Hi, an integrator who equips hospital research rooms wants a robot that carries an ordinary convex ultrasound probe over a pregnant belly and records parallel or fanned slices. Two a year, each fitted to one customer's room, scanner and computer. It starts on their training phantom (torso 400 mm long and 288 mm wide, lying crosswise), and volunteers come later. The probe should travel 20 mm/s along a strip of at least 130 mm and tilt 25° either way along it at 30°/s. The belly's slope to the side, up to 15° either way, differs between people but not within a scan. Skin lies 160 to 300 mm above the table, height may change at 10 mm/s, and breathing moves the skin 15 mm each way. Keep 5 to 10 N on the skin, and log each slice's position to 1 mm.

She has to be safe under it. Even with a fault it may press no more than 70 N down or 50 N sideways. She may push the probe with 40 N upward or 30 N sideways without breaking anything. She and the operator each need a stop. With the power off, one hand must free her, and the machine must then stay up by itself. The operator should see the skin from above.

Probes weigh up to 0.5 kg, with a 44 x 24 mm neck and a 76 x 26 mm head, and the cable doesn't come off. It all goes on a 600 x 700 mm trolley top, under 800 mm tall and 25 kg, and runs from their 24 V, 60 W medical supply. Gel will drip on it. We're a small precision machine shop with three-axis mills, one fitter and no money for moulds, so aim for €8,000 each in parts and shop time.

---

## What the brief really asks

Three motions run during a scan: height, travel along the strip, and tilt along it. The side slope is set once per person. Breathing is too quick and too personal for a motor to follow, so the probe must ride on the skin by itself. The hard cases are a fault that drives the machine down, a 40 N push up at the lens, and a 30 N push sideways.

## Getting over the belly

| Layout | For | Against |
|---|---|---|
| Bought six-axis arm | all motions at once | can cost more than the whole €8,000; its force limit rests on software |
| Six-legged parallel platform | stiff | six drives where three will do, and every leg can push down |
| Bridge over the torso | stiff | posts on both sides of a 288 mm torso, two lift screws to keep in step |
| **Platform on two columns behind** | open front and sides, one lift screw | overhang of 100 to 250 mm from columns to probe |

I take the columns. They are 25 mm hardened shafts, 234 mm apart. With the platform at the top, 30 N bends them F·L³/(6EI) = 30 × 556³/(6 × 206,000 × 19,175) = 0.22 mm. Shafts of 16 mm would give 1.3 mm.

The platform is a clear acrylic disc, 400 mm across and 10 mm thick. An aluminium plate would be stiffer, but it would hide the skin.

## A lift that can't press down

The lift needs a thread that holds without a brake. Tr12x2 has a lead angle of 3.3°, so it locks. With 0.2 N m at 25 % it gives 2π × 0.2 × 0.25/0.002 = 157 N, against about 68 N to raise. At the motor's full 0.3 N m it gives 236 N, far over the 70 N limit if the screw were tied to the platform.

So the screw drives only a saddle, and the platform merely rests on it through two coil springs (1.9 N/mm together). If the saddle runs down, the patient carries little more than the platform's weight. That is an estimated 6.4 kg with a 0.5 kg probe, or 63 N.

The same gap lets a hand lift the platform with the power off. A toothed bar hangs from the disc through the saddle. It catches the platform from 24 mm up, in steps of 15 mm. Its ramps can add about 2 N when the saddle runs down.

At the bottom the nut lands on a tube inside the screw's cover. The saddle stays 131 mm above the other fixed parts below it, which is room for a hand.

## Travel that gives way

The carriage runs on two 10 mm rods with sealed ball bushings. Its travel is 150 mm.

| Screw, with a 0.08 N m motor | Push | By hand |
|---|---|---|
| 2 mm lead, 25 % | 2π × 0.08 × 0.25/0.002 = 63 N | locks |
| **8 mm lead, 55 to 71 %** | 35 to 45 N | pushes back |

The short lead breaks the 50 N limit. The long one also runs at only 150 rpm for 20 mm/s.

The disc's sag sets screw and rods up to an estimated 0.3 mm apart. The nut therefore floats ±0.4 mm on two shoulder screws and passes only thrust and torque.

## Steady force on the skin

The hanging frame slides 60 mm on two 8 mm rods, 65 mm behind the probe. About 12 N slides. An extension spring soft enough for breathing, say 0.17 N/mm, would still change the force by 10 N over the whole slide. Two constant-force springs of 2 N leave 8 N anywhere on it. Other springs set 5 to 9 N or suit a heavier probe.

A switch cuts the drives 5 mm before the slide's upper stop.

## Tilt by motor, side slope by hand

The tilt axis lies 60 mm above the lens. If 8 N acts upright on a lens tilted 30°, the drive needs 8 × 0.06 × sin 30° = 0.24 N m. The gear motor's 0.12 N m through a 16:40 belt and 20:45 gears at 85 % gives 0.57 N m, rated at 0.5. At the current limit it stalls at 0.62 N m, which is 10 N at the lens.

A motor for the side slope would be idle in every scan. A thumb screw and a slotted sector do it, over ±20°, and save a drive.

The gimbal is open at the front. Two screws free the clamp's bar, and the probe comes out with its cable.

## Two a year on three-axis mills

Nothing justifies a mould. Most flat pieces are laser-cut, and finished on the mill where they carry fitted or tapped holes. Blocks are milled from few sides, and dowels set the alignment so that one fitter has little to adjust. Lift and sweep share one design of motor bracket and thrust block.

| Pieces | Material | Process |
|---|---|---|
| Base, saddle, side plates, tail plate, bearing cap | aluminium 6061-T6 | laser-cut; all but the last two then machined |
| Carriage, top plate, gimbal, clamp, posts, brackets, housings | aluminium 6061-T6 | milled |
| Guide collars, guard foot; guard tube | aluminium 6061-T6 | turned; sawn |
| Control tray and cover | aluminium 5052-H32 | laser-cut and bent |
| Columns and rods | hardened shaft steel | cut to length; rods tapped |
| Disc | acrylic | routed |
| Rod blocks, sensor bracket | acetal | milled |
| Sleeves, bush, drums, spring cups | acetal | turned |
| Catch; coil springs | stainless 304 | laser-cut; coiled |
| Pivot pins, holder posts, nuts | stainless 303 | turned; posts from drawn bar |
| Gears; spacers | brass C360 | turned and hobbed; turned or cut from bar |
| Junction housing | PETG | printed |
| Liners; stops | silicone; NBR | cut from sheet |
| Circuit boards | FR4 | bought to drawing |

The base is aluminium because of the mass limit. In steel, 330 x 475 x 10 mm would weigh 12.3 kg instead of 4.2 kg, and the machine would reach 27 kg.

Motors, screws, bushings, bearings, belt, constant-force springs, sensors and switches are bought.

## Stops, power and cables

The operator's latching stop and the patient's hand switch each open two channels, and either channel drops all drives. They stay off until the reset is pressed.

At their full currents the motors would draw 24 × (1.2 + 0.4 + 0.32) = 46 W. The 0.25 A stop circuit and the 5 V rail add about 9 W. That is within the supply's 60 W, but a 2 A fuse would be rated for only 48 W. At 55/24 = 2.3 A it is a 2.5 A fuse, and all three motors at full load together are to be tested.

The probe's cable runs unbroken over the disc and lies in a loop that the lift takes up. The harness lies in a loop too. Each lead fits only its own socket on the junction board.

## Putting it together

1. Columns, lift drive and control box go on the base, then the saddle and springs.
2. The frame is built round the gimbal and hung on the carriage.
3. The disc lies on its back while blocks, rods, carriage, sweep drive and height sensor are fitted to it.
4. The platform is lowered onto its springs, and the catch's block is screwed up to it.
5. The probe goes in last, from the front.

## Check against the brief

| Target | Verdict |
|---|---|
| Strip 130 mm; tilt 25°; side slope 15° | tilt and slope met: 30°, 20°. Strip met for parallel slices by 150 mm of travel, but missed for a fan: a lens tilted 15° inward at both ends covers only 119 mm. For 25° the travel must be 130 + 2 × 60 × sin 25° = 181 mm. The added 31 mm must lie at the front, since the lowered frame clears the saddle behind it by only about 1 mm; that makes the disc longer and the platform heavier |
| 20 mm/s, 30°/s, 10 mm/s | met by the drives' ratings: the motors turn at 150, 28 and 300 rpm. The gear motor is rated at 100 rpm, and the steppers' running 0.06 and 0.2 N m give 26 N of push and 157 N of lift |
| Skin at 160 to 300 mm | met: lens reaches 132 to 392 mm |
| Breathing ±15 mm | met, if the slide starts between -18 and +3 mm; at +20 mm the height switch cuts the drives |
| 5 to 10 N on the skin | 8 N by estimated mass; to be tested. A 0.5 kg probe needs stronger springs |
| Position to 1 mm | to be tested. 1.9 N more or less on the skin moves the platform 1 mm on its springs. From 5 to 10 N that makes 2.6 mm, so a second magnetic sensor, under the disc, reads the platform's height from a magnet on a post of the saddle. Skin drag of 3 N bends the slide rods about 0.16 mm, and the nut has 0.1 mm of end play. That leaves 1 - 0.16 - 0.1 = 0.74 mm for the sensors' own errors and for the disc's sag, which changes as the carriage travels and which no sensor reads. The sag, and the lean it gives a lens 268 mm below, must be worked out and corrected in the log, or the disc stiffened |
| 70 N down | about 65 N at rest, by estimated mass. That leaves 5 N for the weight of the longer travel and the damper's rack, and for the damper's drag when the saddle runs down; to be weighed with all of them. Missed if the platform slips off a tooth and lands on her |
| 50 N sideways | met: 45 N |
| 40 N up | met with the probe upright: below the platform's weight, so the springs take it. A tilted probe turns aside to its stops; to be tested |
| 30 N sideways | to be tested. Along the strip the probe turns aside to its stops; across it the roll lock sees 1.8 N m and should hold about 4 |
| Two stops | met |
| Freed by one hand, stays up | met up to 300 mm: a hand lifts about 65 N, and on the last tooth in reach the lens hangs at 212 + 155 - 15 - 35 = 317 mm or higher. With skin above about 325 mm the first tooth can be out of reach |
| Skin seen from above | met in part: the 136 x 143 mm carriage plate hides what lies straight below. Is a look past its edges enough for the buyer, or must a small camera show the lens? |
| Probe fit, cable on | met: 44.8 x 25 mm pocket for the neck, 100 mm between the side plates for the head, open at the front |
| Trolley top, height | met: about 450 x 620 mm with the stop station put away behind the base, 700 mm tall |
| 25 kg | met by estimate: 19 kg |
| 24 V, 60 W | met by the supply: about 55 W at most; the 2.5 A fuse is to be tested with all motors loaded |
| Gel | sealed bushings; to be tested. The pivot bearings are only shielded and must give way to sealed ones; the two angle boards beside the probe are bare and must be coated or covered |
| €8,000 | not costed; served by the hand-set slope, laser-cut plates and shared drive parts. Bought parts and shop hours must be added up before release |

Weak spots, all still open:
- The columns' holders stand 153 mm behind the strip's middle, so a torso wider than about 300 mm must lie off centre. If the buyer can't allow that, the columns must move back.
- A volunteer would lie over the 13 mm high base. Can the buyer level it with a mattress?
- The lift screw is bare above the saddle. It can catch hair or a sleeve, so it must be covered up to its top; how to do that below 800 mm and without loading the platform has to be worked out.
- A platform that slips off a tooth drops 15 mm, or about 24 mm from the first one. Landing on her it can press well over 70 N, so a one-way rotary damper on the saddle, turned by a rack that hangs from the disc, must slow its fall from every tooth; the damper's size has to be worked out. A cylinder would need 24 + 11 × 15 = 189 mm of stroke, and only 165 mm lie between saddle and disc.
- The relays' footprint must be checked against the data sheet before boards are ordered.

The model that follows doesn't have the damper, the screw's cover or the longer travel yet. It can't be released without them, nor before the buyer has answered about the camera, wide torsos and the mattress.

design.py (build123d, millimetres) builds the pieces and their assembly, and ends with product, the parts list, where each made piece names the folder of its shop programs. Its other words: bodies: what moves as one, the first standing still; joins: how the copies of a body hold; joints: a tree, each at 0 in the pose drawn; stops: copies that meet at the end of a range; couples: gears, screws, belts and cables; followers: pushed along until they touch; springs: their two ends; cables: drawn only; order: each copy with the way it comes from, and how far; show: about six seconds of the product at work; yearly: how many are made in a year; spec: the ratings, loads, sizes and flows of such a product; drives: what moves each axis; tools: tool points with their payload; unit: two parts of one bought reducer or screw. Part 1 of 4:

FILE: design.py
"""Fetal ultrasound scanning robot: a clear disc on two shafts and a lead screw, with a sweeping, tilting probe under it."""

import math

from build123d import *


UP, DOWN, RIGHT, LEFT, BACK, FRONT = (0, 0, 1), (0, 0, -1), (1, 0, 0), (-1, 0, 0), (0, 1, 0), (0, -1, 0)
SIDES = (-1, 1)

# Metric screws by thread: pitch, clearance hole, key size, and heads (across, high)
PITCH = {2: 0.4, 2.5: 0.45, 3: 0.5, 4: 0.7, 5: 0.8, 6: 1}
CLEARANCE = {2: 2.4, 2.5: 2.9, 3: 3.4, 4: 4.5, 5: 5.5, 6: 6.6}
KEY = {2: 1.5, 2.5: 2, 3: 2.5, 4: 3, 5: 4, 6: 5}
SMALL_KEY = {3: 2, 4: 2.5, 5: 3, 6: 4}
CAP_HEAD = {2: 3.8, 2.5: 4.5, 3: 5.5, 4: 7, 5: 8.5, 6: 10}
BUTTON_HEAD = {3: (5.7, 1.65), 4: (7.6, 2.2), 5: (9.5, 2.75)}
COUNTERBORE = {2.5: 5, 3: 6.5, 4: 8}
SUNK_HEAD = 2.24  # ISO 10642, in diameters
DRILL_POINT = 0.3  # height of a 118 degree point, in diameters
lead_in = 0.3
dowel_d, dowel_grip = 3, 6  # ISO 2338: pressed into the block, a slip fit in the plate
dowel_press, dowel_slip = dowel_d - 0.02, dowel_d + 0.02

lift_range, float_range, sweep_range, contact_range = (-45, 155), (-19, 25), (-75, 75), (-35, 25)
pitch_limit, roll_limit = 30, 20

# Base, under and behind the phantom
foot_d, foot_h = 20, 3
base_w, base_front, base_back, base_t, base_chamfer = 330, -165, 310, 10, 0.5
deck = foot_h + base_t
feet = [(s * (base_w / 2 - 20), y) for s in SIDES for y in (base_front + 20, base_back - 20)]
holder_w, holder_front, holder_back, holder_h = 56, -22, 12, 28
lug_w, lug_back, slit_w = 32, 31, 2
holder_bolts = [(s * 21, y) for s in SIDES for y in (-14, 4)]
holder_clamp = (lug_w / 2, 23, 17)

# Column
shaft_d, shaft_x, shaft_y, shaft_top, shaft_chamfer = 25, 117, 125, 700, 0.5
shafts = [(s * shaft_x, shaft_y) for s in SIDES]
lift_d, lift_y = 12, 170
lift_lead, sweep_lead, screw_depth = 2, 8, 1.25  # ISO 2904 threads of pitch 2

# Screw drive, the same for lift and sweep; z runs from the motor's face toward the nut
motor_w, motor_l, sweep_motor_l, motor_pilot, motor_shaft, motor_shaft_l = 42, 38, 22, 22, 5, 20  # NEMA 17
motor_holes = [(a * 15.5, b * 15.5) for a in SIDES for b in SIDES]  # NEMA 17
encoder_d, encoder_l = 30, 12
drive_rise, bracket_t, bracket_bolt_x, bracket_sink = 22, 8, 8.5, 3.5
coupling_d, coupling_l, coupling_z, coupling_screws, shaft_flat = 16, 23, 10, (4.5, 18.5), 2
screw_bearing = (6, 15, 5)  # 696
block_z, block_w, block_below, block_wall, block_bolt_x = 39.5, 32, 9, 1.5, 11
block_t = block_wall + 2 * screw_bearing[2]
ring_clear, cap_t, cap_screw_x = 12.6, 2, 11.5
thrust_washer_t, lock_nut_t = 1.6, 3
stub_z, thread_z = 23, 34
drive_bolts = [(s * x, z) for x, z in ((bracket_bolt_x, bracket_t / 2), (block_bolt_x, block_z + block_t / 2)) for s in SIDES]
drive_dowels = (bracket_t / 2, block_z + block_t / 2)
lift_motor_z = 70
post_t, post_w, post_h, post_bolt_x = 10, 50, 114, 15
post_y = lift_y + drive_rise
guard_d, guard_wall, guard_seat, guard_foot_d, guard_floor, guard_rim = 16, 1, 6, 40, 8, 4
guard_foot_z = lift_motor_z + block_z + block_t
guard_z, spiral_z = guard_foot_z + guard_floor - guard_seat, guard_foot_z + guard_floor
switch_w, switch_l, switch_holes = 17, 34, (16, 24)
wire_at, wire_size, wire_foot, wire_pitch = (52, 160), (30, 30, 36), (48, 3), 39  # draw-wire sensor of the lift's height
wire_stroke = 500  # the lift draws the wire out from 207 to 407 mm

# Saddle and springs
saddle_z, saddle_t, saddle_r = 309, 6, 24
saddle_top = saddle_z + saddle_t
lift_nut_d, lift_nut_l, lift_pilot, lift_flange_d, lift_flange_t, lift_nut_pcd = 20, 24, 5, 38, 5, 29
guard_l = saddle_z + lift_pilot - lift_nut_l + lift_range[0] - guard_z  # the nut lands on its rim, inside the cover
# A telescopic spiral spring shuts in the screw and that stop, from the guard's foot to the nut's flange. It works between 130 and 330 mm
spiral_d, spiral_band, spiral_longest, spiral_turns, spiral_wall = 34, 50, 400, 12, 0.5
spiral_l = saddle_z - lift_flange_t - spiral_z
collar_d, collar_h, collar_pcd = 45, 20, 37.5
sleeve_d, seat_d, seat_t, spigot_d, spigot_h = 30, 36, 2, 28.4, 5
spring_d, spring_wire, spring_coils, spring_free = 33, 2, 5, 73.5
cup_d, cup_floor, cup_depth = 44, 3, 3

# Platform
disc_d, disc_t, disc_z = 400, 10, 480
disc_top = disc_z + disc_t
bushing_d, bushing_l, flange_w, flange_t, flange_pcd, flange_seat = 40, 112, 50, 8, 51, 2.9  # LMK25L
disc_bore = bushing_d + 0.6  # acrylic grows more than the base does
spring_z = saddle_top + collar_h + seat_t
spring_l = disc_top + flange_t - bushing_l - cup_floor - spring_z
sleeve_spigot = spring_l - spigot_h + float_range[0]  # the cup lands on it, inside the spring
pad_r, pad_t, pad_x, boss_h = 197, 12, 62, 14
rod_d, rod_x, rod_z, rod_front, rod_back = 10, 88, 462, -139, 158
boss_w, front_boss_y = 18, (-146, -130)
rear_pad = [(pad_x, 200), (pad_x, 142), (111, 90), (123, 90), (200, 167)]
rear_boss_y, rear_socket = (148, 168), 12
front_bolts, rear_bolt = [(70, -156), (116, -153)], (72, 172)
front_dowels, rear_dowels = [(72, -175), (107, -160)], [(70, 150), (104, 160)]
rim_hole_d, rim_hole_depth, rim_hole_angles = 3.5, 3.5, (27, 39)  # spare holes in the front blocks' faces
home_x, home_y = 77.5, front_boss_y[0] - switch_w / 2 - 0.5
sweep_d, sweep_x, sweep_z, sweep_motor_y, tail_y = 10, 0, disc_z - drive_rise, 120, -173
tail_bore = 8.5
tail_bearing_z = sweep_motor_y - tail_y - block_t + 1.5
bumper_d, bumper_t, seal_recess = 18, 3, 0.6
bush_d, bush_flange_d, bush_flange_t, bush_play, bush_tail = 19, 23, 5, 0.5, 4
lift_top, top_washer_t = disc_top + bush_flange_t + lift_range[1], 1.2  # the washer ends the lift
junction_at, junction_size, junction_wall = (-118, 15), (57, 45, 22), 2.5
board_t, board_r, board_hole_d = 1.6, 2, 3.2
junction_board, junction_rise = (50, 38), 3
junction_holes = [(a * 21, b * 15) for a in SIDES for b in SIDES]
junction_sockets = {"loom": (-12, -2.5), "sweep motor": (6, -2.5), "sweep encoder": (18, -2.5), "home": (-18, 5.5), "buzzer": (-8, 5.5), "lamp": (1, 5.5), "end": (10, 5.5), "float": (18, 5.5)}
plug_size, plug_z, header_size = (34, 12, 10), junction_rise + board_t, (22, 9, 5.5)
buzzer_at, buzzer_size, lamp_at, lamp_hole_d = (-30, -151), (21, 20, 18), (-62, -100), 5.1
reed_size, reed_pitch, end_reed_at = (23, 14, 6), 14, (57, 20)
switch_magnet_d, switch_magnet_t = 6, 3
wire_hole_d, wire_holes = 9, [(-116, -134), (-64, 112), (-62, -78), (57, 46), (-46, 143)]
spare_holes = [(154, -23), (154, 23), (190, 0), (19, -1), (33, -1), (28, 34)]
probe_clip_at, harness_clip_at, rim_clip_at, clip_arm, clip_rise = (-136, -66), (-165, -3), (131, -128), 9, 6
sleeve_ends, band_l, sleeve_wall = ((-146, -180, 426), (-138, -176, 461)), 8, 1  # the green sleeves on the two grey cables

# Hold-up catch: a toothed bar hangs from the disc through the saddle, edge on behind the frame's right side. A platform that is raised by hand clicks up it, and falls back one tooth at most.
# A spring presses the teeth to the rear with 2 N, and load or a knock from the patient's side only sets them deeper. To lower the platform, lift it a little and hold the bar forward
catch_at, catch_drop, catch_t, catch_w, catch_eye, catch_arm = (54, 133), 24, 4, 12, 8, (24, 3, 15)
catch_z, catch_reach = disc_z - catch_drop, lift_range[1] - lift_range[0] + saddle_t + 2  # its end never leaves the saddle
tooth_first, tooth_pitch, tooth_count, tooth_depth, tooth_land, tooth_ramp = 24, 15, 12, 4, 1, 7.5
keeper_w, keeper_play = 7, 6
catch_swing = math.degrees((tooth_depth + 1) / (catch_z - saddle_z + tooth_first))  # frees the first tooth
fork_w, fork_y, fork_below, fork_slot, fork_roof, catch_pin_d = 14, (-27, 11), 9, catch_t + 0.4, 10, 5
catch_spring_y, catch_spring_d, catch_spring_wire, catch_spring_coils, catch_spring_free = -18, 7.5, 0.8, 6, 21
catch_spring_l, catch_pocket = fork_roof + catch_arm[1], catch_spring_d + 0.5

# Carriage; y is measured from the probe
probe_y = -50
carriage_x, carriage_y, carriage_z, carriage_t = (-60, 76), (-65, 78), 442, 6
carriage_top = carriage_z + carriage_t
runner_d, runner_l, groove_d, groove_w, groove_span, circlip_t = 19, 55, 18, 1.3, 41.4, 1.2  # LM10L
housing_l, housing_w, housing_h, wing_l, wing_t = groove_span - 0.3, 26, 26, 40, 7
bumper_reach = runner_l / 2 + bumper_t
housing_y = front_boss_y[1] + bumper_reach - sweep_range[0] - probe_y
stop_collar_y = probe_y + housing_y + sweep_range[1] + bumper_reach
flag_at, flag_h = (72, -30), 15  # target of the home switch
housing_bolts, housing_dowels = ([(-34, s * y) for s in SIDES] for y in (8, 16))  # the dowels set each bushing in line with its rod
nut_block_y, nut_block_size, nut_block_bolt_x = 24, (42, 10, 20), 17
# The nut floats on two shoulder screws, so that it follows the screw when the disc sags; the rods alone guide the carriage
nut_pin_d, nut_pin_l, nut_pin_m, nut_pin_thread, nut_pin_head = 3, 4, 2, 4, (5, 2)
nut_float, nut_end_play = 0.4, 0.1
sweep_nut_d, sweep_nut_l, sweep_flange, sweep_nut_pcd = 14, 20, (28, 14.5, nut_pin_l - nut_end_play), 21  # nut with flats, its flange faced and drilled to order
nut_block_bore = sweep_nut_d + 2 * nut_float + 0.2
slide_d, slide_x, slide_y = 8, 38, 65  # behind all that the probe's tail can reach
slide_seat, slide_fit, slide_boss_w, slide_boss_h = 2 * slide_d, slide_d + 0.02, 18, 14  # room for retaining compound
stop_washer_d, stop_washer_t, end_washer_t = 15, 2, 1.2
# Two constant-force springs of 2 N leave 8 N on the skin; others set 5 to 9 N. They move with every breath, so they are of the long-life kind:
# the strip coils to 230 thicknesses and is stressed to 840 MPa
coil_d, tape_w, tape_t = 34, 28, 0.13
drum_d, drum_flange_d, drum_flange_t, drum_l, drum_play = 33, 36, 1.5, 30, 0.1
drum_pin_d, drum_pin_l, drum_pin_head = 6, 25, (10, 4.5)  # ISO 7379
drum_face_x, drum_post_size, drum_rise, drum_bolt_y = 44, (10, 18, 23), 13, 5.5
drum_post_x, tape_offset = drum_face_x + drum_post_size[0] / 2, drum_play + (drum_l - drum_flange_t) / 2
tape_window, tape_reach = (tape_w + 10, 17), 28  # a curled tape bows out to 22 mm from its drum's axis; the window leaves 6 mm before and 5 mm beside it
drum_window, window_r = (tape_offset + tape_window[0] / 2, 36), 3.5
# The height switch opens 1 mm into its stroke, 5 mm before the slide's stop
limit_at, limit_d, limit_pitch, limit_thread_l, limit_body, limit_nut = (34, 39), 10, 0.75, 13, (14, 16), (14, 3)
plunger_d, plunger_out, plunger_press = 4, 9, 6
limit_z = carriage_z - stop_washer_t - plunger_press + plunger_out
# The slide moves with every breath, so its sensor touches nothing: it reads a magnet in the side plate across 2 mm of air
sense_x, sense_y, sense_z, sense_size, sense_pitch, sense_travel = 56, 46, 394.5, (7, 9, 90), 84, 75
slide_magnet_z = sense_z - sum(contact_range) / 2
sense_bar_size, sense_bar_bolt_y = (8, 16, 96), 4.5
sense_bar_x = sense_x + sense_size[0] + sense_bar_size[0] / 2
# A second sensor hangs from the disc on a bar of the same kind. It reads a magnet on a post of the saddle, and so the platform's float
float_at, magnet_post_size = (-49, 158), (8, 16, slide_magnet_z + disc_z - carriage_z + 6 - saddle_top)

# Hanging frame; y and z are measured from the point where pitch and roll cross
pivot_z = 272
frame_x, side_t, top_z, top_t, top_y = 50, 4, 135, 8, (-22, 83)
side_x = frame_x + side_t
edge_screws, edge_dowels = (-17, 30, 77), (-8, 54)
side_outline = [(-16, -32), (16, -32), (50, 35), (top_y[1], 118), (top_y[1], top_z + top_t), (top_y[0], top_z + top_t), (-50, 75), (-50, 35)]
side_window, hub_r = [(-28, 12), (28, 12), (42, 37), (42, 80), (24, 104), (-20, 104), (-42, 70), (-42, 37)], 31  # lets the holder roll
guide_d, guide_l, guide_pilot, guide_flange, guide_pitch, guide_seat = 15, 40, 5, (21, 32, 5), 24, 1.9  # LMHP8L
slide_end = pivot_z + top_z - guide_l + contact_range[0] - stop_washer_t
drum_y = top_y[0] + coil_d / 2
pivot_bearing, pivot_flange_d, pivot_flange_t = (5, 10, 4), 11.6, 0.8  # MF105ZZ
pivot_cap_t, pivot_cap_z, pivot_clear = 4, 14, 9.5
module, lay_teeth, gear_teeth, backlash, lay_angle = 0.8, 20, 45, 0.06, 30
gear_centres = module * (lay_teeth + gear_teeth) / 2
lay_at = (-gear_centres * math.sin(math.radians(lay_angle)), gear_centres * math.cos(math.radians(lay_angle)))
lay_turn = 88.5  # brings its teeth into mesh and its flat to the front
lay_x, lay_l, lay_face, lay_sleeve_d, lay_flat = 55.5, 29.5, 5.5, 12, 5.5
lay_bearing, lay_spacer_d = (4, 9, 4), 6  # 684
pivot_seat, lay_seat = pivot_bearing[1] + 0.02, lay_bearing[1] + 0.03  # room for retaining compound
gear_x, gear_face, gear_boss_d, gear_boss_l, gear_root_x = 56, 4, 9, 4, 42.5
belt_x, belt_w, belt_t, belt_pitch, belt_line, belt_centres = 77.5, 6, 0.75, 2, 0.254, 101.8  # GT2, 260 long, drawn taut
small_teeth, large_teeth, pulley_w = 16, 40, 7
pulley_x = belt_x - (pulley_w - belt_w) / 2
small_hub, large_hub = (13, 7), (26, 14)
gearmotor_z = lay_at[1] + math.sqrt(belt_centres**2 - lay_at[0] ** 2)
gearmotor_x, gearmotor_d, gearmotor_l, gearmotor_shaft, gearmotor_pitch = 71, 20, 58, 4, 15
mount_d, mount_wall, mount_ear_t, mount_bolt_y, mount_seat, mount_hole_d, mount_washer_t = 24, 4.5, 5.5, 17, 1.9, 7.1, 0.5
mount_ear_r, belt_take_up = 6, 1.5
magnet_d, magnet_t = 4, 2
angle_board, angle_hole_x, angle_hole_d, angle_rise = (28, 16), 10, 2.7, 7
angle_holes = [(s * angle_hole_x, 0) for s in SIDES]
pitch_board_x = gear_x + gear_face + gear_boss_l + 3.2
sensor_wall_x, sensor_wall_t, sensor_leg, sensor_bolt, sensor_seat_x = pitch_board_x + board_t + angle_rise, 6, (-31, -21), (8, -26), 80

# Gimbal and probe holder, from the same point
ring_x, ring_y, ring_front, ring_h, ring_inner_x = 49, 26.5, -14, 18, 42
bar_size, bar_screw_x = (78, 6, 14), 32
clamp_x, clamp_y, clamp_h = bar_size[0] / 2, 21.5, 20
pivot_spacer_d = 6.8
pivot_spacer_l = side_x + pivot_flange_t - pivot_bearing[2] - ring_x
pilot_l, pin_head_af, pin_head_h, pin_thread_l = 1.5, 7, 3, 6
pin_shank_l = pivot_bearing[2] + pivot_spacer_l + pilot_l - 0.2
cross_pin_d, cross_pin_x = 2, (ring_x + ring_inner_x) / 2
# Roll is set by hand and locked: a thumb screw clamps the holder's tower to a slotted sector of the gimbal
roll_bore, roll_head_y = pivot_bearing[0] + 0.03, clamp_y - pilot_l + pin_shank_l
lock_r, sector_w, sector_z, tower_w, lock_washer_t = 24, 30, 31, 16, 0.8
lock_slot_angle = roll_limit - math.degrees((CLEARANCE[4] - 4) / 2 / lock_r)
pitch_stop_y, pitch_stop_angle = 8, math.radians(pitch_limit + 2)
pitch_stop_z = (ring_h / 2 + CAP_HEAD[3] / 2 + pitch_stop_y * math.sin(pitch_stop_angle)) / math.cos(pitch_stop_angle)
neck_w, neck_t, neck_r, head_t, face_z, face_r = 44, 24, 8, 26, -60, 50
scoop_size, scoop_z, scoop_depth = (25, 5), -29, 1
liner_size, liner_r, liner_t, liner_squeeze = (27, 10), 3.5, 2, 0.3
neck_pocket = (neck_w + 0.8, neck_t + 1)
clamp_front = -neck_pocket[1] / 2
stay_d, stay_x, tail_z, tail_t, tail_d, tail_size = 6, 31, 48, 4, 18, (76, 30)
stay_studs, stay_af, stay_flat_l, thumb_d, thumb_l = (7, 12), 5, 6, 7, 20
relief_z, relief_l, probe_cable_d = 60, 40, 6.5

# Control box on the base
cover_y, cover_size, cover_t, cover_r, cover_flange, cover_gap = 263, (200, 80, 44), 2, 2, 16, 0.5
cover_bolts = [(a * (cover_size[0] / 2 + 10), b * 26) for a in SIDES for b in SIDES]
tray_t, tray_r = 1.5, 1.5
tray_l, tray_h = cover_size[0] - 2 * (cover_t + 1), cover_size[2] - cover_t - cover_gap
panel_z, gland_x, gland_slot, loop_x, jack_x, usb_x = 30, (-68, -40, 52), 12.3, (8, 31), 54, 80
controller_at, controller_board, controller_rise = (-13, 4), (164, 58), 6
controller_z = deck + tray_t + controller_rise
controller_holes = [(x, s * 25) for x in (-78, 16, 78) for s in SIDES]
controller_sockets = {"harness": (-61, -15), "lift motor": (-40, -15), "lift encoder": (-40, -24), "lift height": (-27, -24), "station": (46, -23.5), "handset": (62, -23.5), "supply": (77, -5), "usb": (81, 11)}

# The operator's stop station and the patient's handset, each on a 2 m lead. They lie put away behind the base; in use, one stands by the scanner and she holds the other
station_at, station_size, station_buttons = (15, 375), (90, 45, 30), (20, -22)
handset_at, handset_d, handset_l, loop_plug_l = (80, 350), 24, 90, 30

# The phantom that the robot scans
phantom_at, phantom_turn, phantom_size, phantom_socket = (4, -62), 4, (400, 288, 145), 105
dome_at, dome_axes, dome_z, bowl_plug = (32, -54), (150, 121, 60), 153.2, (6, 12)


def on(point, way, across=None):
    """The place at a point of a face whose outside looks that way."""
    return Location(Plane(origin=point, x_dir=across, z_dir=way))


def polar(diameter, count, start=0, centre=(0, 0)):
    turns = [math.radians(start + 360 * k / count) for k in range(count)]
    return [(centre[0] + diameter / 2 * math.cos(a), centre[1] + diameter / 2 * math.sin(a)) for a in turns]


def level(points, z):
    return [(x, y, z) for x, y in points]


def spun(profile):
    """A solid of revolution about z from its (radius, z) corners."""
    return Solid.revolve(Face(Wire.make_polygon([(r, 0, z) for r, z in profile])), 360, Axis.Z)


def turned(profile):
    add(spun(profile))


def block(x, y, z, mode=Mode.ADD):
    """A box between two values on each axis."""
    add(Solid.make_box(x[1] - x[0], y[1] - y[0], z[1] - z[0], Plane((x[0], y[0], z[0]))), mode=mode)


def span(width):
    return (-width / 2, width / 2)


def sink_profile(points, way, profile):
    """Cuts a round hole at each point; the profile gives (radius, depth) from the mouth down."""
    tool = spun([(0, 0), *((r, -depth) for r, depth in profile), *([(0, -profile[-1][1])] if profile[-1][0] else [])])
    add([tool.moved(on(point, way)) for point in points], mode=Mode.SUBTRACT)


def drill(points, way, d, depth):
    sink_profile(points, way, [(d / 2, 0), (d / 2, depth)])


def bore(points, way, d, depth, both_ends=False):
    """A fitting hole with a lead-in."""
    far = [(d / 2, depth - lead_in), (d / 2 + lead_in, depth)] if both_ends else [(d / 2, depth)]
    sink_profile(points, way, [(d / 2 + lead_in, 0), (d / 2, lead_in), *far])


def socket(points, way, d, depth):
    """A blind hole that ends in the drill's point."""
    sink_profile(points, way, [(d / 2, 0), (d / 2, depth), (0, depth + DRILL_POINT * d)])


def tap(points, way, m, depth):
    """A blind thread, drilled three pitches deeper."""
    core, drilled = m - PITCH[m], depth + 3 * PITCH[m]
    sink_profile(points, way, [(m / 2, 0), (m / 2, depth), (core / 2, depth), (core / 2, drilled), (0, drilled + DRILL_POINT * core)])


def tap_through(points, way, m, depth):
    drill(points, way, m, depth)


def dowel_seat(points, way):
    socket(points, way, dowel_press, dowel_grip + 1.5)


def countersink(points, way, m, depth):
    r, head = CLEARANCE[m] / 2, SUNK_HEAD * m / 2
    sink_profile(points, way, [(head, 0), (r, head - r), (r, depth)])


def counterbore(points, way, m, depth, head_depth):
    r, head = CLEARANCE[m] / 2, COUNTERBORE[m] / 2
    sink_profile(points, way, [(head, 0), (head, head_depth), (r, head_depth), (r, depth)])


def ring_of(bore_d, outer_d, length, edge=0):
    """The profile of a plain ring that stands on z = 0, with its outer edges broken."""
    r, big = bore_d / 2, outer_d / 2
    outside = [(big - edge, 0), (big, edge), (big, length - edge), (big - edge, length)] if edge else [(big, 0), (big, length)]
    return [(r, 0), *outside, (r, length)]


def involute_outline(teeth):
    """A 20 degree spur gear with a tooth on +x."""
    pressure, pitch_r = math.radians(20), module * teeth / 2
    base, tip, root = pitch_r * math.cos(pressure), pitch_r + module, pitch_r - 1.25 * module
    involute = lambda a: math.tan(a) - a
    half = lambda r: (math.pi * module / 2 - backlash) / (2 * pitch_r) + involute(pressure) - involute(math.acos(min(base / r, 1)))
    point = lambda r, a: Vector(r * math.cos(a), r * math.sin(a))
    start, step, edges = max(base, root), 2 * math.pi / teeth, []
    for k in range(teeth):
        for s in SIDES:
            edges.append(Edge.make_three_point_arc(*(point(r, k * step + s * half(r)) for r in (start, pitch_r, tip))))
            if root < base:
                edges.append(Edge.make_line(*(point(r, k * step + s * half(r)) for r in (root, base))))
        edges.append(Edge.make_three_point_arc(*(point(tip, k * step + s * half(tip)) for s in (-1, 0, 1))))
        edges.append(Edge.make_three_point_arc(*(point(root, k * step + a) for a in (half(root), step / 2, step - half(root)))))
    return Face(Wire(edges))


def pulley_r(teeth):
    return teeth * belt_pitch / (2 * math.pi) - belt_line


def tangent_hull(circles):
    """The outline that a band takes round (x, y, radius) circles, given anticlockwise."""
    normals = []
    for (x0, y0, r0), (x1, y1, r1) in zip(circles, circles[1:] + circles[:1]):
        normals.append(math.atan2(y1 - y0, x1 - x0) - math.acos((r0 - r1) / math.hypot(x1 - x0, y1 - y0)))
    point = lambda c, a: Vector(c[0] + c[2] * math.cos(a), c[1] + c[2] * math.sin(a))
    edges = []
    for k, circle in enumerate(circles):
        before, after = normals[k - 1], normals[k]
        edges.append(Edge.make_three_point_arc(point(circle, before), point(circle, before + (after - before) % math.tau / 2), point(circle, after)))
        edges.append(Edge.make_line(point(circle, after), point(circles[(k + 1) % len(circles)], after)))
    return Face(Wire(edges))


# ---------------------------------------------------------------- base and column

base_sunk = [(x + a, y + b) for x, y in shafts for a, b in holder_bolts] + [(s * post_bolt_x, post_y + post_t / 2) for s in SIDES]
base_cover = [(x, cover_y + y) for x, y in cover_bolts]
tray_bolts = [(controller_at[0] + x, controller_at[1] + y) for x, y in controller_holes]
base_board = [(x, cover_y + y) for x, y in tray_bolts]
wire_bolts = [(wire_at[0] + s * wire_pitch / 2, wire_at[1]) for s in SIDES]


def make_base_plate():
    with BuildPart() as part:
        with BuildSketch(), Locations((0, (base_front + base_back) / 2)):
            RectangleRounded(base_w, base_back - base_front, 15)
        extrude(amount=base_t)
        chamfer(part.edges().filter_by(Plane.XY), base_chamfer)
        countersink(level(base_sunk, 0), DOWN, 6, base_t)
        tap_through(level(base_cover, 0), DOWN, 4, base_t)
        tap_through(level(base_board + wire_bolts, 0), DOWN, 3, base_t)
    return part.part


def make_shaft_holder():
    with BuildPart() as part:
        with BuildSketch() as plan:
            right = [(holder_w / 2, holder_front), (holder_w / 2, holder_back), (lug_w / 2, holder_back), (lug_w / 2, lug_back)]
            Polygon(*right, *((-x, y) for x, y in right[::-1]), align=None)
            fillet([v for v in plan.vertices() if v.Y < lug_back], 5.5)
        extrude(amount=holder_h)
        bore([(0, 0, holder_h)], UP, shaft_d, holder_h)
        tap(level(holder_bolts, 0), DOWN, 6, 12)
        drill([holder_clamp], RIGHT, CLEARANCE[6], lug_w / 2)
        tap_through([holder_clamp], RIGHT, 6, lug_w)
        block(span(slit_w), (0, lug_back), (0, holder_h), Mode.SUBTRACT)
    return part.part


def make_guide_shaft():
    with BuildPart() as part:  # hardened and ground to g6 as sold
        turned(ring_of(0, shaft_d, shaft_top - deck, shaft_chamfer))
    return part.part


def make_lift_post():
    with BuildPart() as part:
        block(span(post_w), (0, post_t), (0, post_h))
        fillet(part.edges().filter_by(Axis.Y).group_by(Axis.Z)[-1], 6)
        drill([(x, 0, lift_motor_z - deck + z) for x, z in drive_bolts], FRONT, CLEARANCE[4], post_t)
        drill([(0, 0, lift_motor_z - deck + z) for z in drive_dowels], FRONT, dowel_slip, post_t)
        tap([(s * post_bolt_x, post_t / 2, 0) for s in SIDES], DOWN, 6, 12)
    return part.part


def make_guard_foot():
    """Clamps the thrust bearings, carries the guard tube and centres the cover's wide end."""
    height = guard_floor + guard_rim
    with BuildPart() as part:
        turned(ring_of(ring_clear, guard_foot_d, height, 0.5))
        bore([(0, 0, height)], UP, spiral_d + 0.4, guard_rim)
        bore([(0, 0, guard_floor)], UP, guard_d + 0.1, guard_seat)
        drill([(s * cap_screw_x, 0, guard_floor) for s in SIDES], UP, CLEARANCE[3], guard_floor)
    return part.part


def make_guard_tube():
    with BuildPart() as part:
        turned(ring_of(guard_d - 2 * guard_wall, guard_d, guard_l))
    return part.part


def make_motor_bracket():
    with BuildPart() as part:
        block(span(motor_w), (-motor_w / 2, drive_rise), (0, bracket_t))
        chamfer(part.edges().filter_by(Axis.Z).group_by(Axis.Y)[0], 2)
        bore([(0, 0, 0)], DOWN, motor_pilot + 0.05, bracket_t)
        counterbore(level(motor_holes, bracket_t), UP, 3, bracket_t, bracket_sink)
        tap([(s * bracket_bolt_x, drive_rise, bracket_t / 2) for s in SIDES], BACK, 4, 8.5)
        dowel_seat([(0, drive_rise, bracket_t / 2)], BACK)
    return part.part


def make_bearing_block():
    with BuildPart() as part:
        block(span(block_w), (-block_below, drive_rise), (0, block_t))
        fillet(part.edges().filter_by(Axis.Z).group_by(Axis.Y)[0], 5)
        bore([(0, 0, block_t)], UP, screw_bearing[1], block_t - block_wall)
        drill([(0, 0, block_t)], UP, ring_clear, block_t)
        tap_through([(s * cap_screw_x, 0, block_t) for s in SIDES], UP, 3, block_t)
        tap([(s * block_bolt_x, drive_rise, block_t / 2) for s in SIDES], BACK, 4, 8.5)
        dowel_seat([(0, drive_rise, block_t / 2)], BACK)
    return part.part


def make_bearing_cap():
    with BuildPart() as part:
        with BuildSketch():
            RectangleRounded(block_w, 2 * block_below, 5)
            Circle(ring_clear / 2, mode=Mode.SUBTRACT)
            with GridLocations(2 * cap_screw_x, 0, 2, 1):
                Circle(CLEARANCE[3] / 2, mode=Mode.SUBTRACT)
        extrude(amount=cap_t)
    return part.part


panel_holes = [*((x, 8.2) for x in (*loop_x, jack_x)), (usb_x, 16.2)]


def make_control_tray():
    """Stays on the base with the board, the sockets and the glands."""
    y, t = cover_size[1] / 2, tray_t
    with BuildPart() as part:
        with BuildSketch(Plane.YZ) as channel:
            right = [(y - t, t), (y - t, tray_h), (y, tray_h), (y, 0)]
            Polygon(*right, *((-a, z) for a, z in right[::-1]), align=None)
            fillet(channel.vertices().group_by(Axis.Y)[0], t + tray_r)
            fillet([v for v in channel.vertices() if abs(v.Y - t) < 0.01], tray_r)
        extrude(amount=tray_l / 2, both=True)
        drill(level(tray_bolts, t), UP, CLEARANCE[3], t)
        for x, d in panel_holes:
            drill([(x, y, panel_z)], BACK, d, t)
        for x in gland_x:  # open at the top, so that each lead drops in with its gland and its plug
            drill([(x, -y, panel_z)], FRONT, gland_slot, t)
            block((x - gland_slot / 2, x + gland_slot / 2), (-y, t - y), (panel_z, tray_h), Mode.SUBTRACT)
    return part.part


def make_control_cover():
    length, depth, height = cover_size
    x, t = length / 2, cover_t
    with BuildPart() as part:
        with BuildSketch(Plane.XZ) as hat:
            right = [(x - t, height - t), (x - t, 0), (x + cover_flange, 0), (x + cover_flange, t), (x, t), (x, height)]
            Polygon(*right, *((-a, z) for a, z in right[::-1]), align=None)
            corners = lambda *wanted: [v for v in hat.vertices() if any(math.dist((abs(v.X), v.Y), w) < 0.01 for w in wanted)]
            fillet(corners((x, height), (x - t, 0)), t + cover_r)
            fillet(corners((x - t, height - t), (x, t)), cover_r)
        extrude(amount=depth / 2, both=True)
        drill(level(cover_bolts, t), UP, CLEARANCE[4], t)
    return part.part


def bare_board(size, holes, hole_d):
    with BuildPart() as part:
        with BuildSketch():
            RectangleRounded(*size, board_r)
            with Locations(*holes):
                Circle(hole_d / 2, mode=Mode.SUBTRACT)
        extrude(amount=board_t)
    return part.part


def make_controller_board():
    return bare_board(controller_board, controller_holes, board_hole_d)


def make_junction_board():
    return bare_board(junction_board, junction_holes, board_hole_d)


def make_angle_board():
    return bare_board(angle_board, angle_holes, angle_hole_d)


# ---------------------------------------------------------------- saddle

collar_bolts = [p for x, y in shafts for p in polar(collar_pcd, 3, 90, (x, y))]
lift_nut_holes = polar(lift_nut_pcd, 4, 45)
lift_nut_bolts = [(x, lift_y + y) for x, y in lift_nut_holes]
magnet_post_at = (float_at[0] - sense_x + side_x - magnet_post_size[0] / 2, float_at[1])
magnet_post_bolts = [(magnet_post_at[0], magnet_post_at[1] + s * sense_bar_bolt_y) for s in SIDES]
sleeve_l = saddle_t + collar_h
sleeve_bore, sleeve_fit = shaft_d + 0.2, sleeve_d + 0.1  # the press closes the bore by 0.1; the spring holds the shoulder down
sleeve_pilot = sleeve_fit + 0.05


def make_saddle():
    local = lambda points: [(x, y - shaft_y, saddle_t) for x, y in points]
    with BuildPart() as part:
        with BuildSketch():
            add(tangent_hull([(-shaft_x, 0, saddle_r), (shaft_x, 0, saddle_r), (0, lift_y - shaft_y, saddle_r)]))
            with Locations((catch_at[0], catch_at[1] + catch_eye - shaft_y)):  # the catch's teeth rest on the rear end of this slot
                RectangleRounded(keeper_w, catch_w + keeper_play, 1, align=(Align.CENTER, Align.MAX), mode=Mode.SUBTRACT)
        extrude(amount=saddle_t)
        bore(local(shafts), UP, sleeve_pilot, saddle_t)
        drill(local([(0, lift_y)]), UP, lift_nut_d + 0.6, saddle_t)
        drill(local(collar_bolts + magnet_post_bolts), UP, CLEARANCE[3], saddle_t)
        drill(local(lift_nut_bolts), UP, CLEARANCE[4], saddle_t)
        tap_through(local([wire_at]), UP, 3, saddle_t)
    return part.part


def make_guide_collar():
    with BuildPart() as part:
        turned(ring_of(0, collar_d, collar_h, 1))
        bore([(0, 0, collar_h)], UP, sleeve_d, collar_h, both_ends=True)
        tap(level(polar(collar_pcd, 3, 90), 0), DOWN, 3, 8)
    return part.part


def make_guide_sleeve():
    r, fit, seat, top = sleeve_bore / 2, sleeve_fit / 2, sleeve_l + seat_t, sleeve_l + seat_t + sleeve_spigot
    with BuildPart() as part:
        turned([(r + lead_in, 0), (fit - 0.5, 0), (fit, 1), (fit, sleeve_l), (seat_d / 2, sleeve_l), (seat_d / 2, seat), (spigot_d / 2, seat),
                (spigot_d / 2, top - lead_in), (spigot_d / 2 - lead_in, top), (r, top), (r, lead_in)])
    return part.part


def make_magnet_post():
    thick, width, length = magnet_post_size
    with BuildPart() as part:
        block(span(thick), span(width), (0, length))
        chamfer(part.edges().filter_by(Axis.X).group_by(Axis.Z)[-1], 3)
        drill([(thick / 2, 0, length - 6)], RIGHT, switch_magnet_d + 0.1, switch_magnet_t)
        tap([(0, s * sense_bar_bolt_y, 0) for s in SIDES], DOWN, 3, 7)
    return part.part


def make_spring_cup():
    r, top = shaft_d / 2 + 0.2, cup_floor + cup_depth
    with BuildPart() as part:
        turned([(r, -spigot_h), (spigot_d / 2 - lead_in, -spigot_h), (spigot_d / 2, lead_in - spigot_h), (spigot_d / 2, 0), (cup_d / 2, 0), (cup_d / 2, top), (r, top)])
        bore([(0, 0, top)], UP, bushing_d - 0.1, cup_depth)  # the spring keeps it on
    return part.part


def make_platform_spring():  # the coil's envelope
    with BuildPart() as part:
        turned(ring_of(spring_d - 2 * spring_wire, spring_d, spring_l))
    return part.part


# ---------------------------------------------------------------- platform

both = lambda points: [(s * x, y) for s in SIDES for x, y in points]
flange_bolts = polar(flange_pcd, 4, 0, (shaft_x, shaft_y))
block_bolts = both([*front_bolts, rear_bolt])
disc_bolts = [(sweep_x + x, sweep_motor_y - z) for x, z in drive_bolts] + [(sweep_x + s * block_bolt_x, tail_y + block_t / 2) for s in SIDES]
drive_pins = [(sweep_x, sweep_motor_y - z) for z in drive_dowels] + [(sweep_x, tail_y + block_t / 2)]
fork_dowel = (0, sum(fork_y) / 2)
fork_bolts = [(0, fork_dowel[1] + s * block_bolt_x) for s in SIDES]
at_catch = lambda points: [(catch_at[0] + x, catch_at[1] + y) for x, y in points]
disc_bolts += at_catch(fork_bolts)
disc_dowels = both(front_dowels) + both(rear_dowels) + drive_pins + at_catch([fork_dowel])
rim_holes = [Vector(math.sin(math.radians(a)), -math.cos(math.radians(a))) for a in rim_hole_angles]
junction_bolts = [(junction_at[0] + x, junction_at[1] + y) for x, y in junction_holes]
reed_bolts = lambda at: [(at[0] + s * reed_pitch / 2, at[1]) for s in SIDES]
float_bolts = [(float_at[0] + sense_bar_x - sense_x, float_at[1] + s * sense_bar_bolt_y) for s in SIDES]


def make_disc():
    with BuildPart() as part:
        with BuildSketch():
            Circle(disc_d / 2)
        extrude(amount=disc_t)
        bore(level(shafts, disc_t), UP, disc_bore, disc_t)
        bore([(0, lift_y, disc_t)], UP, bush_d, disc_t)
        drill(level(both(flange_bolts), disc_t), UP, CLEARANCE[5], disc_t)
        drill(level(disc_dowels, disc_t), UP, dowel_slip, disc_t)
        drill(level(block_bolts + disc_bolts + spare_holes, disc_t), UP, CLEARANCE[4], disc_t)
        drill(level(wire_holes, disc_t), UP, wire_hole_d, disc_t)
        drill([(*lamp_at, disc_t)], UP, lamp_hole_d, disc_t)
        drill(level(float_bolts, disc_t), UP, CLEARANCE[3], disc_t)
        tap_through(level([*junction_bolts, *reed_bolts(end_reed_at), probe_clip_at, harness_clip_at, rim_clip_at], disc_t), UP, 3, disc_t)
    return part.part


def front_block(side):
    front, back = front_boss_y
    with BuildPart() as part:
        with BuildSketch() as plan:
            Circle(pad_r)
            with Locations((pad_x, front)):
                Rectangle(pad_r, pad_r, align=(Align.MIN, Align.MAX), mode=Mode.INTERSECT)
            fillet(plan.vertices(), 2)
            with Locations((rod_x, front)):
                Rectangle(boss_w, back - front, align=(Align.CENTER, Align.MIN))
            fillet([v for v in plan.vertices() if abs(v.Y - front) < 0.01 and abs(v.X - rod_x) < boss_w], 5.5)
        extrude(amount=-pad_t)
        block((rod_x - boss_w / 2, rod_x + boss_w / 2), front_boss_y, (-pad_t - boss_h, -pad_t))
        bore([(rod_x, back, rod_z - disc_z)], BACK, rod_d, back - rod_front)
        countersink([(rod_x, front, rod_z - disc_z)], FRONT, 4, back - front)
        tap_through(level(front_bolts, 0), UP, 4, pad_t)
        tap_through([(home_x + x, home_y, 0) for x in switch_holes], UP, 3, pad_t)
        dowel_seat(level(front_dowels, 0), UP)
        for way in rim_holes:
            socket([way * pad_r - Vector(0, 0, pad_t / 2)], way, rim_hole_d, rim_hole_depth)
        if side < 0:
            mirror(about=Plane.YZ, mode=Mode.REPLACE)
    return part.part


def make_left_front_block():
    return front_block(-1)


def make_right_front_block():
    return front_block(1)


def rear_block(side):
    with BuildPart() as part:
        with BuildSketch() as plan:
            Circle(pad_r)
            Polygon(*rear_pad, align=None, mode=Mode.INTERSECT)
            fillet(plan.vertices(), 4)
        extrude(amount=-pad_t)
        block((rod_x - boss_w / 2, rod_x + boss_w / 2), rear_boss_y, (-pad_t - boss_h, -pad_t))
        bore([(shaft_x, shaft_y, 0)], UP, bushing_d + 0.05, pad_t)
        socket([(rod_x, rear_boss_y[0], rod_z - disc_z)], FRONT, rod_d, rear_socket)
        tap_through(level(flange_bolts, 0), UP, 5, pad_t)
        tap_through([(*rear_bolt, 0)], UP, 4, pad_t)
        dowel_seat(level(rear_dowels, 0), UP)
        if side < 0:
            mirror(about=Plane.YZ, mode=Mode.REPLACE)
    return part.part


def make_left_rear_block():
    return rear_block(-1)


def make_right_rear_block():
    return rear_block(1)


rod_l, slide_l = rod_back - rod_front, carriage_z + slide_seat - slide_end


def make_sweep_rod():
    with BuildPart() as part:  # hardened and ground to g6 as sold
        turned(ring_of(0, rod_d, rod_l, 0.5))
        tap([(0, 0, 0)], DOWN, 4, 11)
    return part.part


def make_tail_block():
    with BuildPart() as part:
        with BuildSketch():
            add(tangent_hull([(0, 0, block_below), *((x, y, 2) for x, y in ((block_w / 2 - 2, 9), (block_w / 2 - 2, drive_rise + 2), (2 - block_w / 2, drive_rise + 2), (2 - block_w / 2, 9)))]))
            with Locations((0, drive_rise)):
                Rectangle(block_w, 10, align=(Align.CENTER, Align.MIN), mode=Mode.SUBTRACT)
        extrude(amount=block_t)
        bore([(0, 0, block_t)], UP, screw_bearing[1], tail_bore)  # the bearing floats in it
        tap([(s * block_bolt_x, drive_rise, block_t / 2) for s in SIDES], BACK, 4, 8.5)
        dowel_seat([(0, drive_rise, block_t / 2)], BACK)
    return part.part


def make_screw_bush():
    r, fit, groove, end = lift_d / 2 + 0.4, bush_d / 2 - 0.05, -disc_t - bush_play, -disc_t - bush_tail
    with BuildPart() as part:
        turned([(r + 1, end), (fit - lead_in, end), (fit, end + 1), (fit, groove - groove_w), (groove_d / 2, groove - groove_w), (groove_d / 2, groove), (fit, groove), (fit, 0),
                (bush_flange_d / 2, 0), (bush_flange_d / 2, bush_flange_t - 0.5), (bush_flange_d / 2 - 0.5, bush_flange_t), (r, bush_flange_t), (r, end + 1)])
    return part.part


def make_catch_block():
    """A fork, with the catch's pin on x."""
    with BuildPart() as part:
        block(span(fork_w), fork_y, (-fork_below, catch_drop))
        chamfer(part.edges().filter_by(Axis.X).group_by(Axis.Z)[0], 1)
        bore([(fork_w / 2, 0, 0)], RIGHT, catch_pin_d - 0.02, fork_w)
        drill([(0, catch_spring_y, -fork_below)], DOWN, catch_pocket, fork_below + fork_roof)
        tap(level(fork_bolts, catch_drop), UP, 4, 8.5)
        dowel_seat([(*fork_dowel, catch_drop)], UP)
        block(span(fork_slot), fork_y, (-fork_below, fork_roof), Mode.SUBTRACT)
    return part.part


catch_bore = catch_pin_d + 0.03


def make_catch():
    """Lies from x = 0 to its thickness, with its pin on x."""
    (arm, arm_top, arm_low), back, front, saddle = catch_arm, catch_eye, catch_eye - catch_w, saddle_top - catch_z
    with BuildPart() as part:
        with BuildSketch(Plane.YZ) as outline:
            Polygon((back, back), (-back, back), (-back, -arm_top), (-arm, -arm_top), (-arm, -arm_low), (front, -arm_low), (front, saddle - catch_reach), (back, saddle - catch_reach), align=None)
            fillet([v for v in outline.vertices() if v.Y > 0], 6)
            fillet([v for v in outline.vertices() if v.Y < 0], 2)
            with Locations(*[(back, saddle - tooth_first - k * tooth_pitch) for k in range(tooth_count)]):
                Polygon((0, 0), (tooth_depth, 0), (tooth_depth, tooth_land), (0, tooth_land + tooth_ramp), align=None)
        extrude(amount=catch_t)
        bore([(catch_t, 0, 0)], RIGHT, catch_bore, catch_t)
    return part.part


def make_catch_spring():  # the coil's envelope
    with BuildPart() as part:
        turned(ring_of(catch_spring_d - 2 * catch_spring_wire, catch_spring_d, catch_spring_l))
    return part.part


def rubber_ring(rod, outer_d, thickness):
    """Grips its rod, and meets the steel sleeve of a ball bushing."""
    with BuildPart() as part:
        with BuildSketch():
            Circle(outer_d / 2)
            Circle(rod / 2 - 0.25, mode=Mode.SUBTRACT)
        extrude(amount=thickness)
    return part.part


def make_bumper_ring():
    return rubber_ring(rod_d, bumper_d, bumper_t)


def make_junction_housing():
    width, depth, height = junction_size
    with BuildPart() as part:
        with BuildSketch():
            RectangleRounded(width, depth, 4)
        extrude(amount=height)
        chamfer(part.edges().group_by(Axis.Z)[-1], 1.5)
        with BuildSketch():
            RectangleRounded(width - 2 * junction_wall, depth - 2 * junction_wall, 1.5)
        extrude(amount=height - junction_wall, mode=Mode.SUBTRACT)
        with BuildSketch(Plane.XY.offset(junction_rise + board_t)), Locations(*junction_holes):
            Circle(3.5)
        extrude(amount=height - junction_wall - junction_rise - board_t)
        countersink(level(junction_holes, height), UP, 3, height)
        block(span(plug_size[0] + 0.6), (-depth / 2, junction_wall - depth / 2), (0, plug_z + plug_size[2] + 0.6), Mode.SUBTRACT)
        block((width / 2 - junction_wall, width / 2), span(20), (0, 16), Mode.SUBTRACT)  # way out for the leads
    return part.part


# ---------------------------------------------------------------- carriage

wing_bolts, wing_dowels = ([(s * (rod_x + x), housing_y + y) for s in SIDES for x, y in holes] for holes in (housing_bolts, housing_dowels))
nut_block_bolts = [(sweep_x + s * nut_block_bolt_x, nut_block_y) for s in SIDES]
drum_bolts = [(a * drum_post_x, drum_y + b * drum_bolt_y) for a in SIDES for b in SIDES]
sense_bar_bolts = [(sense_bar_x, sense_y + s * sense_bar_bolt_y) for s in SIDES]
slides = [(s * slide_x, slide_y) for s in SIDES]
tapes = [s * (drum_face_x - tape_offset) for s in SIDES]
carriage_wire_hole, grommet_d = (42, -42), 6


def make_carriage_plate():
    with BuildPart() as part:
        block(carriage_x, carriage_y, (0, carriage_t))
        fillet(part.edges().filter_by(Axis.Z), 3)
        with BuildSketch(Plane.XY.offset(carriage_t)), Locations((0, slide_y)):
            RectangleRounded(2 * slide_x + slide_boss_w, slide_boss_w, 5)
            Rectangle(2 * slide_x - slide_boss_w, slide_boss_w, mode=Mode.SUBTRACT)  # lets the sweep drive through
        extrude(amount=slide_boss_h)
        with BuildSketch():
            with Locations(*[(s * (drum_face_x - drum_window[0] / 2), drum_y - 3) for s in SIDES]):
                RectangleRounded(*drum_window, window_r)
            with Locations(*[(x, drum_y - tape_reach) for x in tapes]):
                RectangleRounded(*tape_window, window_r, align=(Align.CENTER, Align.MIN))
        extrude(amount=carriage_t, mode=Mode.SUBTRACT)
        bore(level(slides, 0), DOWN, slide_fit, slide_seat)
        countersink(level(slides, carriage_t + slide_boss_h), UP, 4, slide_boss_h)
        countersink(level(sense_bar_bolts, carriage_t), UP, 3, carriage_t)
        countersink(level(nut_block_bolts + drum_bolts, 0), DOWN, 3, carriage_t)
        tap_through(level([*wing_bolts, flag_at], 0), DOWN, 4, carriage_t)
        drill(level(wing_dowels, 0), DOWN, dowel_press, carriage_t)
        tap_through([(*limit_at, 0)], DOWN, limit_d, carriage_t)
        drill([(*carriage_wire_hole, 0)], DOWN, grommet_d, carriage_t)
    return part.part


def make_runner_housing():
    with BuildPart() as part:
        block((-wing_l, housing_w / 2), span(housing_l), (0, wing_t))
        block(span(housing_w), span(housing_l), (0, housing_h))
        bore([(0, housing_l / 2, rod_z - carriage_top)], BACK, runner_d, housing_l)
        drill(level(housing_bolts, wing_t), UP, CLEARANCE[4], wing_t)
        drill(level(housing_dowels, wing_t), UP, dowel_slip, wing_t)
    return part.part


def make_nut_block():
    width, thick, height = nut_block_size
    rise = sweep_z - carriage_top
    with BuildPart() as part:
        block(span(width), span(thick), (0, height))
        chamfer(part.edges().filter_by(Axis.Y).group_by(Axis.Z)[-1], 2)
        bore([(0, thick / 2, rise)], BACK, nut_block_bore, thick)
        tap([(s * sweep_nut_pcd / 2, thick / 2, rise) for s in SIDES], BACK, nut_pin_m, nut_pin_thread + 1)
        tap([(s * nut_block_bolt_x, 0, 0) for s in SIDES], DOWN, 3, 7)
    return part.part


def make_slide_rod():
    with BuildPart() as part:  # hardened and ground to g6 as sold
        turned(ring_of(0, slide_d, slide_l, lead_in))
        tap([(0, 0, 0)], DOWN, 4, 10.5)
        tap([(0, 0, slide_l)], UP, 4, 10.5)
    return part.part


def make_stop_washer():
    return rubber_ring(slide_d, stop_washer_d, stop_washer_t)


def make_drum_post():
    width, depth, height = drum_post_size
    with BuildPart() as part:
        block(span(width), span(depth), (0, height))
        chamfer(part.edges().filter_by(Axis.X).group_by(Axis.Z)[-1], 2)
        tap_through([(width / 2, 0, drum_rise)], RIGHT, 5, width)
        tap([(0, s * drum_bolt_y, 0) for s in SIDES], DOWN, 3, 7)
        drill([(0, 0, height)], UP, switch_magnet_d + 0.1, switch_magnet_t)
    return part.part


drum_recess = (drum_pin_head[0] + 1, drum_l + 2 * drum_play - drum_pin_l)

def make_spring_drum():
    r, barrel = drum_pin_d / 2 + 0.05, drum_l - drum_flange_t
    with BuildPart() as part:
        turned([(r, 0), (drum_d / 2 - lead_in, 0), (drum_d / 2, lead_in), (drum_d / 2, barrel), (drum_flange_d / 2, barrel), (drum_flange_d / 2, drum_l), (r, drum_l)])
        drill([(0, 0, drum_l)], UP, *drum_recess)
    return part.part


sense_screws = [sense_z + s * sense_pitch / 2 for s in SIDES]


def make_slide_sensor_bar():
    thick, width, length = sense_bar_size
    with BuildPart() as part:
        block(span(thick), span(width), (-length, 0))
        chamfer(part.edges().filter_by(Axis.X).group_by(Axis.Z)[0], 3)
        drill([(thick / 2, 0, z - carriage_z) for z in sense_screws], RIGHT, CLEARANCE[2], thick)
        tap([(0, s * sense_bar_bolt_y, 0) for s in SIDES], UP, 3, 7)
    return part.part


# ---------------------------------------------------------------- hanging frame

guide_bolts = [(x, y + s * guide_pitch / 2) for x, y in slides for s in SIDES]
frame_clip_x = -8


def make_top_plate():
    with BuildPart() as part:
        block(span(2 * frame_x), top_y, (0, top_t))
        drill(level(slides, top_t), UP, slide_d + 1, top_t)
        tap_through(level(guide_bolts, top_t), UP, 3, top_t)
        bore(level(slides, 0), DOWN, guide_d + 0.02, guide_pilot + 0.2)
        for s in SIDES:
            tap([(s * frame_x, y, top_t / 2) for y in edge_screws], (s, 0, 0), 3, 7)
            dowel_seat([(s * frame_x, y, top_t / 2) for y in edge_dowels], (s, 0, 0))
        tap([(x, top_y[0], top_t / 2) for x in (frame_clip_x, *tapes)], FRONT, 3, 7)
    return part.part


def side_plate(side):
    """Lies from x = 0 to its thickness, with the pitch axis on x."""
    face, way = (side_t if side > 0 else 0), (side, 0, 0)
    outside = lambda points: [(face, y, z) for y, z in points]
    with BuildPart() as part:
        with BuildSketch(Plane.YZ) as outline:
            Polygon(*side_outline, align=None)
            fillet(outline.vertices(), 3)
        extrude(amount=side_t)
        with BuildSketch(Plane.YZ) as window:
            Polygon(*side_window, align=None)
            Circle(hub_r, mode=Mode.SUBTRACT)
            fillet(window.vertices(), 3.5)
        extrude(amount=side_t, mode=Mode.SUBTRACT)
        bore(outside([(0, 0)]), way, pivot_seat, side_t)
        drill(outside([(y, top_z + top_t / 2) for y in edge_screws]), way, CLEARANCE[3], side_t)
        drill(outside([(y, top_z + top_t / 2) for y in edge_dowels]), way, dowel_slip, side_t)
        if side < 0:
            tap_through(outside([p for s in SIDES for p in ((0, s * pivot_cap_z), (pitch_stop_y, s * pitch_stop_z))]), way, 3, side_t)
        else:
            drill(outside([(0, gearmotor_z)]), way, gearmotor_d + 2 * belt_take_up, side_t)
            drill(outside([(sense_y, slide_magnet_z - pivot_z)]), way, switch_magnet_d + 0.1, switch_magnet_t)
            tap_through(outside([lay_at]), way, 4, side_t)
            tap_through(outside([p for s in SIDES for p in ((s * mount_bolt_y, gearmotor_z), (s * sensor_bolt[0], sensor_bolt[1]))]), way, 3, side_t)
    return part.part


def make_left_side_plate():
    return side_plate(-1)


def make_right_side_plate():
    return side_plate(1)


def make_pivot_cap():
    with BuildPart() as part:
        with BuildSketch():
            SlotOverall(2 * pivot_cap_z + 10, 16)
        extrude(amount=pivot_cap_t)
        drill([(0, 0, 0)], DOWN, pivot_flange_d + 0.4, pivot_flange_t)
        drill([(0, 0, 0)], DOWN, pivot_clear, pivot_cap_t)
        drill([(s * pivot_cap_z, 0, 0) for s in SIDES], DOWN, CLEARANCE[3], pivot_cap_t)
    return part.part


mount_pocket = gearmotor_x - side_x
mount_h = mount_pocket + mount_wall


def make_gearmotor_mount():
    with BuildPart() as part:
        with BuildSketch():
            add(tangent_hull([(0, -mount_bolt_y, mount_ear_r), (0, 0, mount_d / 2 + 0.5), (0, mount_bolt_y, mount_ear_r), (0, 0, mount_d / 2 + 0.5)]))
            with GridLocations(0, 2 * mount_bolt_y, 1, 2):
                SlotOverall(CLEARANCE[3] + 2 * belt_take_up, CLEARANCE[3], mode=Mode.SUBTRACT)  # tensions the belt
        extrude(amount=mount_ear_t)
        with BuildSketch():
            Circle(mount_d / 2)
        extrude(amount=mount_h)
        bore([(0, 0, 0)], DOWN, gearmotor_d + 0.2, mount_pocket)
        drill([(0, 0, mount_h)], UP, mount_hole_d, mount_wall)
        counterbore([(0, s * gearmotor_pitch / 2, mount_h) for s in SIDES], UP, 2.5, mount_wall, mount_wall - mount_seat)
    return part.part


lay_flat_z = (lay_face + 4, lay_face + 12)
lay_bore = lay_bearing[1] - 1.5


def make_lay_gear():
    r = lay_sleeve_d / 2 - 0.01
    with BuildPart() as part:
        with BuildSketch():
            add(involute_outline(lay_teeth))
        extrude(amount=lay_face)
        turned([(0, lay_face), (r, lay_face), (r, lay_l - lead_in), (r - lead_in, lay_l), (0, lay_l)])
        drill([(0, 0, 0)], DOWN, lay_bore, lay_l)
        bore([(0, 0, 0)], DOWN, lay_seat, lay_bearing[2])
        bore([(0, 0, lay_l)], UP, lay_seat, lay_bearing[2])
        block((lay_flat, r + 1), span(lay_sleeve_d), lay_flat_z, Mode.SUBTRACT)
    return part.part


journal_l, gear_z = side_x + pivot_flange_t - gear_root_x, gear_x - gear_root_x
gear_l = gear_z + gear_face + gear_boss_l


def make_pitch_gear():
    r = pivot_bearing[0] / 2
    with BuildPart() as part:
        turned([(0, 0), (r - lead_in, 0), (r, lead_in), (r, journal_l), (pivot_spacer_d / 2, journal_l), (pivot_spacer_d / 2, gear_z), (gear_boss_d / 2, gear_z), (gear_boss_d / 2, gear_l), (0, gear_l)])
        with BuildSketch(Plane.XY.offset(gear_z)):
            add(involute_outline(gear_teeth))
        extrude(amount=gear_face)
        drill([(0, 0, gear_l)], UP, magnet_d + 0.05, magnet_t)
        drill([(r, 0, cross_pin_x - gear_root_x)], RIGHT, cross_pin_d, 2 * r)
    return part.part


def spacer(bore_d, outer_d, length):
    with BuildPart() as part:
        turned(ring_of(bore_d, outer_d, length))
    return part.part


def make_lay_spacer():
    return spacer(lay_bearing[0] + 0.1, lay_spacer_d, lay_l - 2 * lay_bearing[2])


def make_lay_washer():
    return spacer(lay_bearing[0] + 0.1, lay_spacer_d, lay_x - side_x)


def make_pivot_spacer():
    return spacer(pivot_bearing[0] + 0.05, pivot_spacer_d, pivot_spacer_l)


def make_sensor_bracket():
    """Its foot is at x = 0, with the pitch axis on x."""
    inner, outer, width = sensor_wall_x - side_x, sensor_wall_x + sensor_wall_t - side_x, angle_board[0]
    with BuildPart() as part:
        block((0, outer), span(width), sensor_leg)
        block((inner, outer), span(width), (sensor_leg[0], 4.5))
        fillet([e for e in part.edges().filter_by(Axis.Y) if abs(e.center().X - inner) < 0.01 and abs(e.center().Z - sensor_leg[1]) < 0.01], 5.5)
        counterbore([(outer, s * sensor_bolt[0], sensor_bolt[1]) for s in SIDES], RIGHT, 3, outer, outer + side_x - sensor_seat_x)
        tap_through([(outer, s * angle_hole_x, 0) for s in SIDES], RIGHT, 2.5, sensor_wall_t)
    return part.part
